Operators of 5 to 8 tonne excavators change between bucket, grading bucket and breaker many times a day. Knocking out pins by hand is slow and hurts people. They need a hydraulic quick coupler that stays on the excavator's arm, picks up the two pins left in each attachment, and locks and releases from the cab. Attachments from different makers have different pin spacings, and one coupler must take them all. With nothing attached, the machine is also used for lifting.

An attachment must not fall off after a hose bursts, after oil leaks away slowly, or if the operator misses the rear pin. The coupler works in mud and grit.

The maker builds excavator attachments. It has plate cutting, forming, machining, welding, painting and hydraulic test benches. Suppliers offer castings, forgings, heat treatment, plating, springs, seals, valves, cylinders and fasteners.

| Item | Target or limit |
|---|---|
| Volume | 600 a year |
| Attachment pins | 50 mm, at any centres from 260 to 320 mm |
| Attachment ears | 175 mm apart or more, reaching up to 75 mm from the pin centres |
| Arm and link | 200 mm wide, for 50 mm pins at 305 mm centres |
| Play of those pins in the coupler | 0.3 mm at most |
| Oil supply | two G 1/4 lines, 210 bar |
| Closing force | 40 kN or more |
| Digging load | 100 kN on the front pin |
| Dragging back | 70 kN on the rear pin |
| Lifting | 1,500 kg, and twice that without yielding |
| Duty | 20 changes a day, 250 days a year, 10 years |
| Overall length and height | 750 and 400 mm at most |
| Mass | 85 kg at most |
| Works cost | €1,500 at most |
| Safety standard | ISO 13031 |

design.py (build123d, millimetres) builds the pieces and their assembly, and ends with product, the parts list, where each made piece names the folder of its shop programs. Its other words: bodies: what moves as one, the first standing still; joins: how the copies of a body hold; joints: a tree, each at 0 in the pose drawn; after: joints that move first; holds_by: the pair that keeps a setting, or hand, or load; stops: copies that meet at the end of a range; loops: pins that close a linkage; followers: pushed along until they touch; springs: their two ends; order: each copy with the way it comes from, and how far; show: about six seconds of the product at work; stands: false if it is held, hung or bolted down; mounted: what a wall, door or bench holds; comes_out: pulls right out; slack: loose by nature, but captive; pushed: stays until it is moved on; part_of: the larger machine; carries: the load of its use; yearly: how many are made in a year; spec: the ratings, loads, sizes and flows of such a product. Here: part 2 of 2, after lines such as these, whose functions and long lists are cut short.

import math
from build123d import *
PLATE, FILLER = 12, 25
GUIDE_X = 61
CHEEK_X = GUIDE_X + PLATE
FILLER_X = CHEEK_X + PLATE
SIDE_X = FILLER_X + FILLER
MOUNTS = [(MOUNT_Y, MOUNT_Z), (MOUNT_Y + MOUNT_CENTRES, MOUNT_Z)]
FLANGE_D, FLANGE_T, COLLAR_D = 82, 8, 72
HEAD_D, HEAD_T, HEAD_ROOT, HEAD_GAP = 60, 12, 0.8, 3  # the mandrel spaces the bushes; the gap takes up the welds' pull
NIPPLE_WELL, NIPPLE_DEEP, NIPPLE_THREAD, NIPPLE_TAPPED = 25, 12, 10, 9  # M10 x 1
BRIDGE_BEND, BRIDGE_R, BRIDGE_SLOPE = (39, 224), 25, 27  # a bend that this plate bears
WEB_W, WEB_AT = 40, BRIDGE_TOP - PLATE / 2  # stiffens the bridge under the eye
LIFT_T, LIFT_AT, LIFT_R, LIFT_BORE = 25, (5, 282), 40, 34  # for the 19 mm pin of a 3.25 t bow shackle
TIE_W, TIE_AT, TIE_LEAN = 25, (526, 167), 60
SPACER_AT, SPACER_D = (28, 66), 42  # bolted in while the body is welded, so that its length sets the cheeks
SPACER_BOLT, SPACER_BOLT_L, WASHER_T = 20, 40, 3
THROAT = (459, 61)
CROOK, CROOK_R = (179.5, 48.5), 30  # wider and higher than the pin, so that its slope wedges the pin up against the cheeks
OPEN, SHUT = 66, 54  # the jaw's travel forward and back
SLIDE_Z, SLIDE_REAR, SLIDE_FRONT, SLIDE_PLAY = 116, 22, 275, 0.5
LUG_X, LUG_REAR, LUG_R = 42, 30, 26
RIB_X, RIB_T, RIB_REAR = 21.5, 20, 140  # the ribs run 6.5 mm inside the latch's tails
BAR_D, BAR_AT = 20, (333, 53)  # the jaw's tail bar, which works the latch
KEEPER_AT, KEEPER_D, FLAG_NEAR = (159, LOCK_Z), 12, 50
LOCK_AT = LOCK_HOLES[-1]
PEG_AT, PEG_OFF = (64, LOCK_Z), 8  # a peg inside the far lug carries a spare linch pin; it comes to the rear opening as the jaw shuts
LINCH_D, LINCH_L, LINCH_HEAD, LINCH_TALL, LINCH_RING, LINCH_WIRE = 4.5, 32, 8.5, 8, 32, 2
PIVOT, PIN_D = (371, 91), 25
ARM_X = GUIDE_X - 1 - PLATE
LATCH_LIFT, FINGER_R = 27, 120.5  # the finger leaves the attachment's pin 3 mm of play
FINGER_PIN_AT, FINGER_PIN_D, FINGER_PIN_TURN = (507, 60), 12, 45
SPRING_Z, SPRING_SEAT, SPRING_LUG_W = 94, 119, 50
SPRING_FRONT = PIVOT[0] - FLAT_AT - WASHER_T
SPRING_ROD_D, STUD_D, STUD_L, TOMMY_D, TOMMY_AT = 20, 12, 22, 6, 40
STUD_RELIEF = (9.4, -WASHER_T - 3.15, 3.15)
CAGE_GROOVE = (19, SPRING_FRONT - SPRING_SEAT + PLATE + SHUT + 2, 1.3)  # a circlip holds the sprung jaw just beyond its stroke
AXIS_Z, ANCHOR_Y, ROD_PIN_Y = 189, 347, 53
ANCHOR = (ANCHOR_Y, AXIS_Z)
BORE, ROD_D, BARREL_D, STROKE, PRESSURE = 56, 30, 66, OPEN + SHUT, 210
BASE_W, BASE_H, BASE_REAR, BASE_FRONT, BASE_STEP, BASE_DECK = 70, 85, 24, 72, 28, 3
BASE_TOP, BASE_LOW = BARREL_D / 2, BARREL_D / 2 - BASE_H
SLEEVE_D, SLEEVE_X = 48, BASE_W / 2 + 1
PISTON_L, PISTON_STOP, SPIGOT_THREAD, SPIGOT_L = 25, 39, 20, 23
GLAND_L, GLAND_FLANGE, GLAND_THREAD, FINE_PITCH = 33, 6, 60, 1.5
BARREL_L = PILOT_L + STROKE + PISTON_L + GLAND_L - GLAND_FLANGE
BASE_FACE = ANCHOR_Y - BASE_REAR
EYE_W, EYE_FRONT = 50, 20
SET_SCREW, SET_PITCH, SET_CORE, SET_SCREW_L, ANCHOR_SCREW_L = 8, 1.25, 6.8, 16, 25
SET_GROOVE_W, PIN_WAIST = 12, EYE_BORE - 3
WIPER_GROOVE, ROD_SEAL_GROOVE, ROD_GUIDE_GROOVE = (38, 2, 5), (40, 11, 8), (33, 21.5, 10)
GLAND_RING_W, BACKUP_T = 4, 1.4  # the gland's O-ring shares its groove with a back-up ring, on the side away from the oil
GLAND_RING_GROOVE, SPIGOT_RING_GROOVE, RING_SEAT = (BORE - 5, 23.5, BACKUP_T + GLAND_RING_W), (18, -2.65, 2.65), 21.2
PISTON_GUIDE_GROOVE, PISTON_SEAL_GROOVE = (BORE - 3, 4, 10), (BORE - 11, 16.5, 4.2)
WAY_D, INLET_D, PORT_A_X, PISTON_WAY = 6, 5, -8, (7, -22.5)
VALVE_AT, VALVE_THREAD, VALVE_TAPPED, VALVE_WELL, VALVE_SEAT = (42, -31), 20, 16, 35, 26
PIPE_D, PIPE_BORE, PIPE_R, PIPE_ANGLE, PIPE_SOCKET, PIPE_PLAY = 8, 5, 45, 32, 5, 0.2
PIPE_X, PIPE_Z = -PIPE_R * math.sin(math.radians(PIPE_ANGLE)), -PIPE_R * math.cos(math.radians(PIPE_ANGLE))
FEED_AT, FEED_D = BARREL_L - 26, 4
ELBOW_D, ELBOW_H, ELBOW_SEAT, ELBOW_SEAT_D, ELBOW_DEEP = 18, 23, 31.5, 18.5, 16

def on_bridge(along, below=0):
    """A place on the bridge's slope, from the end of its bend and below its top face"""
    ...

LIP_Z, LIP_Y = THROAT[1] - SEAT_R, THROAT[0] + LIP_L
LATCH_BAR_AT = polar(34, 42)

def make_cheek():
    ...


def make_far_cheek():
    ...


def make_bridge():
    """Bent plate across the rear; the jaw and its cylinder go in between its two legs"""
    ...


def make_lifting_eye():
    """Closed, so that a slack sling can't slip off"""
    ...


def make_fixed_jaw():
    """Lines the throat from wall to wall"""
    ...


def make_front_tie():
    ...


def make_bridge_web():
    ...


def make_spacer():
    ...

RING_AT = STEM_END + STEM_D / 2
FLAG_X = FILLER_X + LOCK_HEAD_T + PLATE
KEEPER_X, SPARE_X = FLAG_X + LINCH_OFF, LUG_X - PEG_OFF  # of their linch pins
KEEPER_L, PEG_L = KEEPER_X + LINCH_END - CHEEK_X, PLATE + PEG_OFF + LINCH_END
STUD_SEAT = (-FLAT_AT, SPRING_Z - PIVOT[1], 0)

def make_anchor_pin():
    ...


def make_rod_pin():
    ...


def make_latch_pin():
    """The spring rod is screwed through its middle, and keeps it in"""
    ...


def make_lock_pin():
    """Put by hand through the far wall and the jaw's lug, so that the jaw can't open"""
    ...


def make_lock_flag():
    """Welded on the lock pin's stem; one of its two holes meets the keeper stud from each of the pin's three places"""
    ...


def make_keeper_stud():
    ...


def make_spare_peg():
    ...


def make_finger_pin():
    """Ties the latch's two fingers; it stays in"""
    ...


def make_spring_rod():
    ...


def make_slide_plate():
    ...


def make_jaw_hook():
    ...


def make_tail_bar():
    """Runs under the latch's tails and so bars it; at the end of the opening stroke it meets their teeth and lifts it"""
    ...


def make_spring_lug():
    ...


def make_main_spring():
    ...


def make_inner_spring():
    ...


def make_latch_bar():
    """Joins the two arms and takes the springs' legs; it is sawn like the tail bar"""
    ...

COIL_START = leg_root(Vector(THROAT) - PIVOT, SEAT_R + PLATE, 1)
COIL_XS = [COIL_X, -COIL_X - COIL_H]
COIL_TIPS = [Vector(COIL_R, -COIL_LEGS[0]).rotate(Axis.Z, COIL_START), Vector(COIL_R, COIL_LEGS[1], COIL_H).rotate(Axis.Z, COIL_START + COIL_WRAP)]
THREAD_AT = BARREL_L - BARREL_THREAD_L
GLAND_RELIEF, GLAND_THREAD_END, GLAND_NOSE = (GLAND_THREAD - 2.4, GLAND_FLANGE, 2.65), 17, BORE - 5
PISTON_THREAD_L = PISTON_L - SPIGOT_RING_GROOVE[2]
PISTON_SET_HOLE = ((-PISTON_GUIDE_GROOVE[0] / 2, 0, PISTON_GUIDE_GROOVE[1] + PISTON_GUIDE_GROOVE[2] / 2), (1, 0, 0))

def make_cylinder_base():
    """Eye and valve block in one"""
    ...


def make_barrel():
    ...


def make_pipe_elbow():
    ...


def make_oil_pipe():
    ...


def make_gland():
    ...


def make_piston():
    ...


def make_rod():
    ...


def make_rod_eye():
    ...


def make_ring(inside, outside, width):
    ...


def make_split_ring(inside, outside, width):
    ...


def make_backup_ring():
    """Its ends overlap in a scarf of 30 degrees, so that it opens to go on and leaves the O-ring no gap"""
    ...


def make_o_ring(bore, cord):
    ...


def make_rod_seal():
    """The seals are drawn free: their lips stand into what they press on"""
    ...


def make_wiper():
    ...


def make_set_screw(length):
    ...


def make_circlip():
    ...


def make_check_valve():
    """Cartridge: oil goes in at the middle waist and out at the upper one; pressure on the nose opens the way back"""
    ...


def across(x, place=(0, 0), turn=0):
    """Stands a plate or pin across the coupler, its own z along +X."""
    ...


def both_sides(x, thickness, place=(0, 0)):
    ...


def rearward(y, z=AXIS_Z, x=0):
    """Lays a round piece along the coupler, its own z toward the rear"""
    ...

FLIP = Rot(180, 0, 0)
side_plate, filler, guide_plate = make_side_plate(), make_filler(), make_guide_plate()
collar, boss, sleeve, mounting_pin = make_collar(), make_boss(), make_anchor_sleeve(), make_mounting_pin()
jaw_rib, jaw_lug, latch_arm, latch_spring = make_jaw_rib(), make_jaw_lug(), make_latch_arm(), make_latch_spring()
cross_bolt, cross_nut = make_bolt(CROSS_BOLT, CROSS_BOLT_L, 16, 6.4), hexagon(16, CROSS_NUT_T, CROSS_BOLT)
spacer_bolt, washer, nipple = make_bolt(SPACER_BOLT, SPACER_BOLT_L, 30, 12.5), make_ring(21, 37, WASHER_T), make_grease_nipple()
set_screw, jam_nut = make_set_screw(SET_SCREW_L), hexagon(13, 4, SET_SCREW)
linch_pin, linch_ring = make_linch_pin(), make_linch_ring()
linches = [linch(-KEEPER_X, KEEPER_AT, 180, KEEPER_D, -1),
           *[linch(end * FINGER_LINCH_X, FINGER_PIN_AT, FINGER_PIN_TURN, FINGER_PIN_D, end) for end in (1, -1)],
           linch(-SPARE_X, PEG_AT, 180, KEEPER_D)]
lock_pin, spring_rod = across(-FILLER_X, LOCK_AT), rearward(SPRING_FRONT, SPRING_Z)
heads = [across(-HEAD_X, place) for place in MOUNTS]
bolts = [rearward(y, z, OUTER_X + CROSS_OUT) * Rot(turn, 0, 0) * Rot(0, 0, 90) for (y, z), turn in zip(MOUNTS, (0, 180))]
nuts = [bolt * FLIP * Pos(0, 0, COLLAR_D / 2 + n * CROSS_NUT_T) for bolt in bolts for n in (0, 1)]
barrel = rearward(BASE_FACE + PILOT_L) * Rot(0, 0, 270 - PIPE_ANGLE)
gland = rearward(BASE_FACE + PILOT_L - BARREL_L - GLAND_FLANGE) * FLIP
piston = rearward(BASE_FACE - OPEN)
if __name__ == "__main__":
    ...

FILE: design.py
    rod = piston * Pos(0, 0, PISTON_L)
    valve = across(VALVE_SEAT, ANCHOR) * Pos(VALVE_AT)
    rod_pin = across(0, (ROD_PIN_Y, AXIS_Z))
    set_screws = [Pos(0, ROD_PIN_Y, AXIS_Z + PIN_WAIST / 2 + SET_SCREW_L),
                  piston * Pos(-SPIGOT_THREAD / 2 - SET_SCREW_L, 0, PISTON_SET_HOLE[0][2]) * Rot(0, -90, 0)]
    assembly = Compound(children=[
        *[place * side_plate for place in both_sides(SIDE_X, PLATE)],  # Side plate

        *[place * filler for place in both_sides(FILLER_X, FILLER)],  # Filler
        across(CHEEK_X) * make_cheek(),  # Cheek-1
        across(-FILLER_X) * make_far_cheek(),  # Far cheek-1
        *[place * guide_plate for place in both_sides(GUIDE_X, PLATE)],  # Guide plate
        *[place * sleeve for place in both_sides(SLEEVE_X, FILLER_X - SLEEVE_X, ANCHOR)],  # Anchor sleeve
        across(0, BRIDGE_BEND) * make_bridge(),  # Bridge-1
        across(0, on_bridge(WEB_AT, PLATE + WEB_W / 2), 90 + BRIDGE_SLOPE) * make_bridge_web(),  # Bridge web-1
        across(-LIFT_T / 2) * make_lifting_eye(),  # Lifting eye-1
        across(0, THROAT) * make_fixed_jaw(),  # Fixed jaw-1
        across(0, TIE_AT, TIE_LEAN) * make_front_tie(),  # Front tie-1
        *[across(SIDE_X, place) * collar for place in MOUNTS],  # Collar
        *[across(-SIDE_X, place) * FLIP * boss for place in MOUNTS],  # Boss
        *[head * mounting_pin for head in heads],  # Mounting pin
        *[head * Pos(0, 0, NIPPLE_DEEP - HEAD_T) * FLIP * nipple for head in heads],  # Grease nipple
        *[bolt * Pos(0, 0, COLLAR_D / 2) * cross_bolt for bolt in bolts],  # Cross bolt
        *[place * cross_nut for place in nuts],  # Cross nut
        across(0, SPACER_AT) * make_spacer(),  # Spacer-1
        *[place * washer for place in both_sides(FILLER_X, WASHER_T, SPACER_AT)],  # Spacer washer
        across(FILLER_X + WASHER_T, SPACER_AT, 30) * spacer_bolt,  # Spacer bolt-1
        across(-FILLER_X - WASHER_T, SPACER_AT) * FLIP * spacer_bolt,  # Spacer bolt-2
        Pos(0, SLIDE_REAR, SLIDE_Z) * make_slide_plate(),  # Slide plate-1
        across(0, CROOK) * make_jaw_hook(),  # Jaw hook-1
        *[place * jaw_rib for place in both_sides(RIB_X, RIB_T)],  # Jaw rib
        across(0, BAR_AT) * make_tail_bar(),  # Tail bar-1
        *[place * jaw_lug for place in both_sides(LUG_X, PLATE)],  # Jaw lug
        rearward(SPRING_SEAT, SPRING_Z) * make_spring_lug(),  # Spring lug-1
        rod_pin * make_rod_pin(),  # Rod pin-1
        spring_rod * make_main_spring(),  # Main spring-1
        spring_rod * make_inner_spring(),  # Inner spring-1
        spring_rod * make_spring_rod(),  # Spring rod-1
        spring_rod * Pos(0, 0, -WASHER_T) * make_ring(13, 37, WASHER_T),  # Spring washer-1
        spring_rod * Pos(0, 0, CAGE_GROOVE[1] + 0.05) * Rot(0, 0, 90) * make_circlip(),  # Circlip-1
        *[place * latch_arm for place in both_sides(ARM_X, PLATE, PIVOT)],  # Latch arm
        across(0, PIVOT) * Pos(LATCH_BAR_AT) * make_latch_bar(),  # Latch bar-1
        across(0, PIVOT) * make_latch_pin(),  # Latch pin-1
        *[across(x, PIVOT, COIL_START) * latch_spring for x in COIL_XS],  # Latch spring
        across(0, FINGER_PIN_AT, FINGER_PIN_TURN) * make_finger_pin(),  # Finger pin-1
        lock_pin * make_lock_pin(),  # Lock pin-1
        across(-FLAG_X, LOCK_AT, 180) * make_lock_flag(),  # Lock flag-1

        across(-CHEEK_X - KEEPER_L / 2, KEEPER_AT) * FLIP * make_keeper_stud(),  # Keeper stud-1
        across(PEG_L / 2 - LUG_X - PLATE, PEG_AT) * make_spare_peg(),  # Spare peg-1
        lock_pin * Pos(0, -12.4, RING_AT - 1.5) * make_ring(23.6, 28, 3),  # Pull ring-1
        *[place * linch_pin for place in linches],  # Linch pin
        *[place * linch_ring for place in linches],  # Linch ring
        across(0, ANCHOR) * make_anchor_pin(),  # Anchor pin-1
        across(0, ANCHOR) * make_cylinder_base(),  # Cylinder base-1
        Pos(0, ANCHOR_Y, AXIS_Z + PIN_WAIST / 2 + ANCHOR_SCREW_L) * make_set_screw(ANCHOR_SCREW_L),  # Anchor screw-1
        *[place * set_screw for place in set_screws],  # Set screw
        *[Pos(0, y, AXIS_Z + top) * jam_nut for y, top in ((ANCHOR_Y, BASE_TOP), (ROD_PIN_Y, LUG_R))],  # Jam nut
        valve * Pos(0, 0, -1.3) * make_o_ring(18, 2),  # Valve O-ring-1
        valve * make_check_valve(),  # Check valve-1
        barrel * make_barrel(),  # Barrel-1
        barrel * Pos(ELBOW_SEAT, 0, FEED_AT) * Rot(0, 90, 0) * make_pipe_elbow(),  # Pipe elbow-1
        barrel * Pos(PIPE_R, 0, -PIPE_SOCKET) * make_oil_pipe(),  # Oil pipe-1
        gland * make_gland(),  # Gland-1
        gland * Pos(0, 0, WIPER_GROOVE[1]) * make_wiper(),  # Wiper-1
        gland * Pos(0, 0, ROD_SEAL_GROOVE[1]) * make_rod_seal(),  # Rod seal-1
        gland * Pos(0, 0, ROD_GUIDE_GROOVE[1] + 0.25) * make_split_ring(ROD_D, ROD_GUIDE_GROOVE[0], 9.5),  # Rod guide ring-1
        gland * Pos(0, 0, GLAND_RING_GROOVE[1]) * make_backup_ring(),  # Back-up ring-1
        gland * Pos(0, 0, GLAND_RING_GROOVE[1] + BACKUP_T + GLAND_RING_W / 2) * make_o_ring(GLAND_RING_GROOVE[0], 3),  # Gland O-ring-1
        piston * make_piston(),  # Piston-1
        piston * Pos(0, 0, PISTON_GUIDE_GROOVE[1] + 0.25) * make_split_ring(PISTON_GUIDE_GROOVE[0], BORE - 0.05, 9.5),  # Piston guide ring-1

        piston * Pos(0, 0, PISTON_SEAL_GROOVE[1] + 0.1) * make_ring(PISTON_SEAL_GROOVE[0] - 0.6, BORE + 1, 4),  # Piston seal-1
        rod * Pos(0, 0, SPIGOT_RING_GROOVE[1] / 2) * make_o_ring(18, 2),  # Piston O-ring-1
        rod * make_rod(),  # Rod-1
        rod_pin * Pos(0, 0, -EYE_W / 2) * make_rod_eye(),  # Rod eye-1
    ])

ORANGE, S355, C45, TEMPERED, WEAR = "#ff5c0d paint", "structural steel S355", "steel C45", "alloy steel 42CrMo4", "wear steel 450 HB"


def made(material, finish, *names):
    return {name: {"folder": name.lower().replace(" ", "_"), "material": material, "finish": finish} for name in names}


def bought(name, material, finish, **more):
    return {"bought": name, "material": material, "finish": finish, **more}


def thread(male, diameter, pitch, start, end):
    return {"male": male, "d": diameter, "pitch": pitch, "from": start, "to": end}


def put(names, way=None, travel=80, **more):
    return {"put": names.split(", "), **({"from": way, "travel": travel} if way else {}), **more}


def welds(name, others):
    return [[name, other, "weld"] for other in others.split(", ")]


def linch_joints(ring, clip, body, n, x, place, axis):
    return [{"name": ring, "type": "hinge", "on": clip, "moves": ring, "at": [x, place[0] - (KEEPER_D + LINCH_TALL) / 2, place[1]], "axis": axis,
             "range": [0, UNLOCKED["ring"]], "holds_by": [f"Linch ring-{n}", f"Linch pin-{n}"]},
            {"name": clip, "type": "slide", "on": body, "moves": clip, "at": [x, *place], "axis": REAR, "range": [0, UNLOCKED["clip"]],
             "comes_out": True, "after": {ring: UNLOCKED["ring"]}}]


NEAR, FAR, FRONT, REAR, ABOVE, BELOW = [1, 0, 0], [-1, 0, 0], [0, 1, 0], [0, -1, 0], [0, 0, 1], [0, 0, -1]
SIDES = [(1, "Cheek-1", NEAR, FAR), (2, "Far cheek-1", FAR, NEAR)]  # copy number, cheek, outward, inward
LINCH = "linch pin 4.5 x 32, ring 32, shaft up to 20, like DIN 11023"
UNLOCKED = {"ring": 170, "clip": 45, "lock pin": 80}
pieces = {
    **made(S355, ORANGE, "Side plate", "Filler", "Anchor sleeve", "Bridge", "Bridge web", "Lifting eye", "Front tie", "Collar", "Boss", "Spacer",
           "Tail bar", "Latch bar", "Finger pin", "Spring lug", "Cylinder base", "Barrel", "Pipe elbow", "Oil pipe", "Rod eye"),
    **made(S355, ORANGE, "Fixed jaw", "Jaw hook"),  # in the cold-forming quality J2C
    **made(WEAR, ORANGE, "Cheek", "Far cheek", "Guide plate", "Slide plate", "Jaw lug", "Jaw rib", "Latch arm"),
    **made(TEMPERED, ORANGE, "Anchor pin", "Latch pin", "Lock pin"),
    **made(TEMPERED, "blackened steel", "Mounting pin"),
    **made(TEMPERED, "zinc steel", "Rod pin"),
    **made(C45, "zinc steel", "Spring rod"),
    **made(C45, ORANGE, "Gland"),
    **made(C45, "steel", "Piston"),
    **made(C45, "chrome", "Rod"),
    **made("spring steel", "zinc steel", "Main spring", "Inner spring", "Latch spring"),
    **made(S355, ORANGE, "Lock flag", "Keeper stud", "Spare peg"),
    "Cross bolt": {"bought": "ISO4017 M10x100", "finish": "blackened steel"},
    "Cross nut": {"bought": "ISO4032 M10"},
    "Spacer bolt": {"bought": "ISO4017 M20x40", "finish": ORANGE},
    "Spacer washer": {"bought": "ISO7089 M20", "finish": ORANGE},
    "Anchor screw": {"bought": "ISO4026 M8x25"},
    "Set screw": {"bought": "ISO4026 M8x16"},
    "Jam nut": {"bought": "ISO4035 M8"},
    "Gland O-ring": {"bought": "ORING 51x3", "material": "rubber NBR"},
    "Valve O-ring": {"bought": "ORING 18x2", "material": "rubber NBR"},
    "Piston O-ring": {"bought": "ORING 18x2", "material": "rubber NBR"},
    "Spring washer": bought("large or penny washer ISO7093 M12, 37 x 3, zinc steel", "mild steel", "zinc steel"),
    "Pull ring": bought("split key ring 28, inside 23.6, wire 2.2 x 1.5, 7.5 kg", "spring steel", ORANGE),
    "Linch pin": bought(LINCH, "mild steel", ORANGE),
    "Linch ring": bought(LINCH, "spring steel", ORANGE, flexible=True),
    "Circlip": bought("shaft circlip DIN 471 20 x 1.2, groove 19 x 1.3", "spring steel", "blackened spring steel", flexible=True),
    "Grease nipple": bought("grease nipple M10x1, DIN 71412 A, straight", "zinc steel", "zinc steel",
                            threads=[thread(True, NIPPLE_THREAD, 1, [0, 0, -5.5], [0, 0, 0])]),
    "Check valve": bought("pilot-operated check valve cartridge M20x1.5 with its seals, pilot ratio 3:1, 350 bar", "steel", "zinc steel",
                          threads=[thread(True, VALVE_THREAD, FINE_PITCH, [0, 0, -13], [0, 0, -2.6])]),
    "Rod seal": bought("hydraulic rod seal 30 x 40 x 7, polyurethane u-cup, 400 bar", "TPU", "blue"),
    "Wiper": bought("rod wiper seal 30 x 38 x 5, polyurethane", "TPU", "blue"),
    "Piston seal": bought("double-acting piston seal 56 x 45 x 4.2, polyurethane, 400 bar", "TPU", "blue"),
    "Rod guide ring": bought("split guide ring 30 x 33 x 9.5", "PTFE", "brown plastic", flexible=True),
    "Piston guide ring": bought("split guide ring 53 x 56 x 9.5", "PTFE", "brown plastic", flexible=True),
    "Back-up ring": bought("back-up ring 51 x 56 x 1.4, scarf-cut, for O-ring 51 x 3", "PTFE", "white plastic", flexible=True),
}
for name, cut in {
    "Barrel": [thread(False, GLAND_THREAD, FINE_PITCH, [0, 0, THREAD_AT], [0, 0, BARREL_L])],
    "Gland": [thread(True, GLAND_THREAD, FINE_PITCH, [0, 0, sum(GLAND_RELIEF[1:])], [0, 0, GLAND_THREAD_END])],
    "Rod": [thread(True, SPIGOT_THREAD, FINE_PITCH, [0, 0, -SPIGOT_L], [0, 0, SPIGOT_RING_GROOVE[1]])],
    "Piston": [thread(False, SPIGOT_THREAD, FINE_PITCH, [0, 0, 0], [0, 0, PISTON_THREAD_L])],
    "Spring rod": [thread(True, STUD_D, 1.75, [0, 0, -STUD_L], [0, 0, STUD_RELIEF[1]])],
    "Latch pin": [thread(False, STUD_D, 1.75, list(STUD_SEAT), [PIN_D / 2, *STUD_SEAT[1:]])],
}.items():
    pieces[name]["threads"] = cut

product = {
    "name": "Hydraulic quick coupler for an excavator, 50 mm pins",
    "yearly": 600,
    "pieces": pieces,
    "bodies": {
        "frame": ["Cheek-1"],
        "jaw": ["Slide plate-1", "Jaw hook-1", "Jaw rib-1", "Jaw rib-2", "Tail bar-1", "Jaw lug-1", "Jaw lug-2", "Spring lug-1", "Spare peg-1"],
        "barrel": ["Cylinder base-1", "Anchor pin-1", "Anchor screw-1", "Jam nut-1", "Valve O-ring-1", "Check valve-1", "Barrel-1", "Pipe elbow-1",
                   "Oil pipe-1", "Gland-1", "Wiper-1", "Rod seal-1", "Rod guide ring-1", "Back-up ring-1", "Gland O-ring-1"],
        "ram": ["Rod-1", "Rod eye-1", "Rod pin-1", "Set screw-1", "Jam nut-2", "Piston-1", "Set screw-2", "Piston O-ring-1", "Piston seal-1",
                "Piston guide ring-1"],
        "latch": ["Latch arm-1", "Latch arm-2", "Latch bar-1"],
        "finger pin": ["Finger pin-1", "Linch pin-2", "Linch ring-2", "Linch pin-3", "Linch ring-3"],
        "lock pin": ["Lock pin-1", "Lock flag-1", "Pull ring-1"],
        "clip": ["Linch pin-1"],
        "ring": ["Linch ring-1"],
        "spare clip": ["Linch pin-4"],
        "spare ring": ["Linch ring-4"],
    },
    "joins": [
        # MIG welds: fillets and plugs, and bevel welds on barrel and rod. Each rail has an 8 mm fillet under it and at its end, laid with a gauge
        # bar in its slot. The jaw's ribs have 10 mm fillets all round their roots. The latch bar is welded to the arms' inner faces only, and the
        # fillet under the far filler stops short of the lock pin's holes. The fixed jaw has no fillets: its bevels are filled and dressed flush.
        # The front tie's fillets are 5 mm where the latch passes
        *[join for n, cheek, _, _ in SIDES for join in (
            *welds(cheek, f"Guide plate-{n}, Anchor sleeve-{n}, Filler-{n}, Bridge-1, Bridge web-1"),
            *welds(f"Guide plate-{n}", f"Anchor sleeve-{n}, Fixed jaw-1, Front tie-1"),
            *welds(f"Side plate-{n}", f"Filler-{n}, Bridge-1"), *welds(f"Filler-{n}", "Bridge-1"),
            *welds("Side plate-1", f"Collar-{n}"), *welds("Side plate-2", f"Boss-{n}"),
            *welds("Slide plate-1", f"Jaw lug-{n}, Jaw rib-{n}"), *welds(f"Jaw rib-{n}", "Jaw hook-1, Tail bar-1"),
            *welds("Latch bar-1", f"Latch arm-{n}"))],
        *welds("Bridge-1", "Bridge web-1, Lifting eye-1"), *welds("Slide plate-1", "Spring lug-1"),
        *welds("Barrel-1", "Cylinder base-1, Pipe elbow-1"), *welds("Rod-1", "Rod eye-1"),
        *welds("Lock pin-1", "Lock flag-1"), *welds("Far cheek-1", "Keeper stud-1"), *welds("Jaw lug-2", "Spare peg-1"),  # 4 mm fillets
        ["Oil pipe-1", "Cylinder base-1", "solder"], ["Oil pipe-1", "Pipe elbow-1", "solder"],  # silver-brazed with a torch
        # screwed, with thread-locking compound
        ["Spacer bolt-1", "Spacer-1", "glue"], ["Spacer bolt-2", "Spacer-1", "glue"], ["Spring rod-1", "Latch pin-1", "glue"], ["Gland-1", "Barrel-1", "glue"],
        ["Pull ring-1", "Lock pin-1", "linked"], *[[f"Linch pin-{n}", "Finger pin-1", "linked"] for n in (2, 3)],
        ["Circlip-1", "Spring rod-1", "snap"],
    ],
    "joints": [
        *linch_joints("ring", "clip", "frame", 1, -KEEPER_X, KEEPER_AT, ABOVE),
        *linch_joints("spare ring", "spare clip", "jaw", 4, -SPARE_X, PEG_AT, BELOW),
        {"name": "lock pin", "type": "slide", "on": "frame", "moves": "lock pin", "at": [-CHEEK_X, *LOCK_AT], "axis": FAR,
         "range": [0, UNLOCKED["lock pin"]], "comes_out": True, "after": {name: UNLOCKED[name] for name in ("ring", "clip")}},
        {"name": "ram", "type": "slide", "on": "barrel", "moves": "ram", "at": [0, BASE_FACE - OPEN, AXIS_Z], "axis": REAR, "range": [-OPEN, SHUT],
         "after": UNLOCKED, "holds_by": "load"},  # oil moves it, and the check valve keeps it from opening
        # The rod pin sets both ranges: the cylinder rocks only by the guides' play, and the jaw goes as far as the ram
        {"name": "anchor", "type": "hinge", "on": "frame", "moves": "barrel", "at": [0, *ANCHOR], "axis": NEAR},
        {"name": "jaw", "type": "slide", "on": "frame", "moves": "jaw", "at": [0, CROOK[0], SLIDE_Z + PLATE / 2], "axis": REAR},
        # The range is as far as the tail bar lifts the latch; with the jaw open, a hand can lift it further against its springs
        {"name": "latch", "type": "hinge", "on": "frame", "moves": "latch", "at": [0, *PIVOT], "axis": NEAR, "range": [0, LATCH_LIFT]},
        {"name": "finger pin", "type": "hinge", "on": "latch", "moves": "finger pin", "at": [0, *FINGER_PIN_AT], "axis": NEAR, "slack": True},
    ],
    "loops": [{"between": ["ram", "jaw"], "at": [0, ROD_PIN_Y, AXIS_Z], "axis": NEAR}],
    "followers": [{"joint": "latch", "between": ["Latch arm-1", "Tail bar-1"], "pushed": True}],  # up by its teeth, down by its tails
    "stops": [
        {"joint": "ram", "at": -OPEN, "between": ["Piston-1", "Cylinder base-1"]},
        {"joint": "ram", "at": SHUT, "between": ["Piston-1", "Gland-1"]},
        {"joint": "latch", "at": 0, "between": ["Latch arm-1", "Fixed jaw-1"]},
    ],
    "springs": [
        *[{"copy": name, "from": ["frame", [0, SPRING_FRONT, SPRING_Z]], "to": ["jaw", [0, SPRING_SEAT, SPRING_Z]]}
          for name in ("Main spring-1", "Inner spring-1")],
        *[{"copy": f"Latch spring-{n}", **{end: [body, [x + tip.Z, PIVOT[0] + tip.X, PIVOT[1] + tip.Y]]
                                           for end, body, tip in zip(("from", "to"), ("frame", "latch"), COIL_TIPS)}} for n, x in enumerate(COIL_XS, 1)],
    ],
    "order": [
        *[{"group": f"wall {n}", "steps": [put(cheek), put(f"Guide plate-{n}", inward), put(f"Anchor sleeve-{n}", inward),
                                           *[put("Keeper stud-1", outward)] * (outward == FAR), put(f"Filler-{n}", outward)]}
          for n, cheek, outward, inward in SIDES],
        put("@wall 1"), put("Fixed jaw-1, Front tie-1", FAR), put("@wall 2", FAR),
        {"group": "bridge", "steps": [put("Bridge-1"), put("Bridge web-1", BELOW, 120), put("Lifting eye-1", ABOVE)]},
        put("@bridge", ABOVE, 150), put("Side plate-1", NEAR), put("Side plate-2", FAR),
        put("Collar-1, Collar-2", FAR), put("Boss-1, Boss-2", NEAR),  # on mandrels, spaced by a tube; they and the sleeves are then line-bored
        {"group": "latch", "steps": [put("Latch bar-1"), put("Latch arm-1", NEAR), put("Latch arm-2", FAR)]},
        put("@latch", turn={"at": [0, PIVOT[0], 75], "axis": NEAR, "angle": 45}, path=[[0, -200, -100], [0, 0, -150]]),
        put("Latch spring-1, Latch spring-2", REAR, 450),
        put("Latch pin-1", NEAR, 200), *[put(name, REAR, 400) for name in ("Spring washer-1", "Spring rod-1", "Inner spring-1", "Main spring-1")],
        {"group": "gland", "steps": [put("Gland-1"), put("Rod guide ring-1", FRONT), put("Rod seal-1", FRONT), put("Wiper-1", REAR),
                                     put("Back-up ring-1", FRONT), put("Gland O-ring-1", FRONT)]},
        {"group": "piston", "steps": [put("Piston-1"), put("Piston seal-1", REAR)]},
        {"group": "barrel", "steps": [put("Barrel-1"), put("Pipe elbow-1", [PIPE_X, 0, PIPE_Z]), put("Cylinder base-1", FRONT), put("Oil pipe-1", FRONT, 250)]},
        {"group": "valve", "steps": [put("Check valve-1"), put("Valve O-ring-1", FAR)]},
        {"group": "cylinder", "steps": [put("Rod-1"), put("Rod eye-1", REAR), put("@gland", FRONT, 150), put("Piston O-ring-1", FRONT),
                                        put("@piston", FRONT), put("Set screw-2", FAR), put("Piston guide ring-1", FRONT),
                                        put("@barrel", FRONT, 150), put("@valve", NEAR)]},
        {"group": "far lug", "steps": [put("Jaw lug-2"), put("Spare peg-1", NEAR)]},
        {"group": "jaw", "steps": [put("Slide plate-1"), put("Jaw rib-1, Jaw rib-2, Spring lug-1", BELOW), put("Jaw hook-1", REAR),
                                   put("Tail bar-1", FRONT), put("Jaw lug-1", ABOVE), put("@far lug", ABOVE), put("@cylinder", ABOVE, 120),
                                   put("Rod pin-1", NEAR, 130), put("Set screw-1", ABOVE), put("Jam nut-2", ABOVE)]},
        # A bolt in the spring rod draws the jaw in until the circlip can cage it; with the ram right out, the anchor pin then goes in unloaded
        put("@jaw", REAR, 480), put("Circlip-1", REAR), put("Anchor pin-1", NEAR, 260), put("Anchor screw-1", ABOVE), put("Jam nut-1", ABOVE),
        # The spacer has been in once, for welding, and out again to let the jaw pass
        put("Spacer-1", REAR), *[put(f"{name}-{n}", outward) for n, _, outward, _ in SIDES for name in ("Spacer washer", "Spacer bolt")],
        put("Mounting pin-1, Mounting pin-2", FAR, 300), put("Grease nipple-1, Grease nipple-2", FAR),
        put("Cross bolt-1", REAR, 120), put("Cross nut-1", FRONT), put("Cross nut-2", FRONT),
        put("Cross bolt-2", FRONT, 120), put("Cross nut-3", REAR), put("Cross nut-4", REAR),
        put("Finger pin-1", NEAR, 160), *[put(f"Linch pin-{n}, Linch ring-{n}", [0, 1, 1], 45) for n in (2, 3)],
        {"group": "lock pin", "steps": [put("Lock pin-1"), put("Lock flag-1", FAR), put("Pull ring-1", in_place="threaded")]},
        put("@lock pin", FAR), *[put(f"Linch pin-{n}, Linch ring-{n}", REAR, 110) for n in (1, 4)],
    ],
    "show": [
        *[{"move": {name: out}, "seconds": 0.4} for name, out in UNLOCKED.items()],
        {"move": {"ram": -OPEN}, "seconds": 1.3}, {"move": {"ram": SHUT}, "seconds": 1.8}, {"move": {"ram": 0}, "seconds": 0.8},
        *[{"move": {name: 0}, "seconds": 0.4} for name in reversed(UNLOCKED)],
    ],
    "spec": {
        "size": [292, 663, 344], "grams": 84000,
        "mates": [["Cylinder base-1", "G1/4"]],
        "work": [{"drive": "ram", "by": "fluid", "out": "jaw", "travel": STROKE, "newtons": 40000, "rated": round(PRESSURE / 10 * math.pi * BORE**2 / 4)}],
        "loads": [{"in": "Barrel-1", "bar": PRESSURE},
                  {"on": "Fixed jaw-1", "newtons": 100000, "way": BELOW, "at": [0, THROAT[0], LIP_Z]},
                  {"on": "Jaw hook-1", "newtons": 70000, "way": BELOW, "at": [0, CROOK[0], CROOK[1] - CROOK_R]}],
        "flows": [
            {"of": "hydraulic oil", "bar": PRESSURE, "in": [PORT_A_X, ANCHOR_Y + VALVE_AT[0], AXIS_Z + BASE_DECK - 5], "out": [0, BASE_FACE - OPEN / 2, AXIS_Z], "bore": 3},
            {"of": "hydraulic oil", "bar": PRESSURE, "in": [PIPE_X, ANCHOR_Y + BASE_FRONT - 5, AXIS_Z + PIPE_Z],
             "out": [(BORE + ROD_D) / 4, BASE_FACE - FEED_AT + 10, AXIS_Z], "bore": 3}],
    },
    "stands": False,
    "mounted": ["Mounting pin-1", "Mounting pin-2"],
    "part_of": "excavator",
    "carries": [{"on": ["Lifting eye-1"], "newtons": 14700, "way": REAR}],  # to lift, the coupler is curled until the eye hangs lowest
}
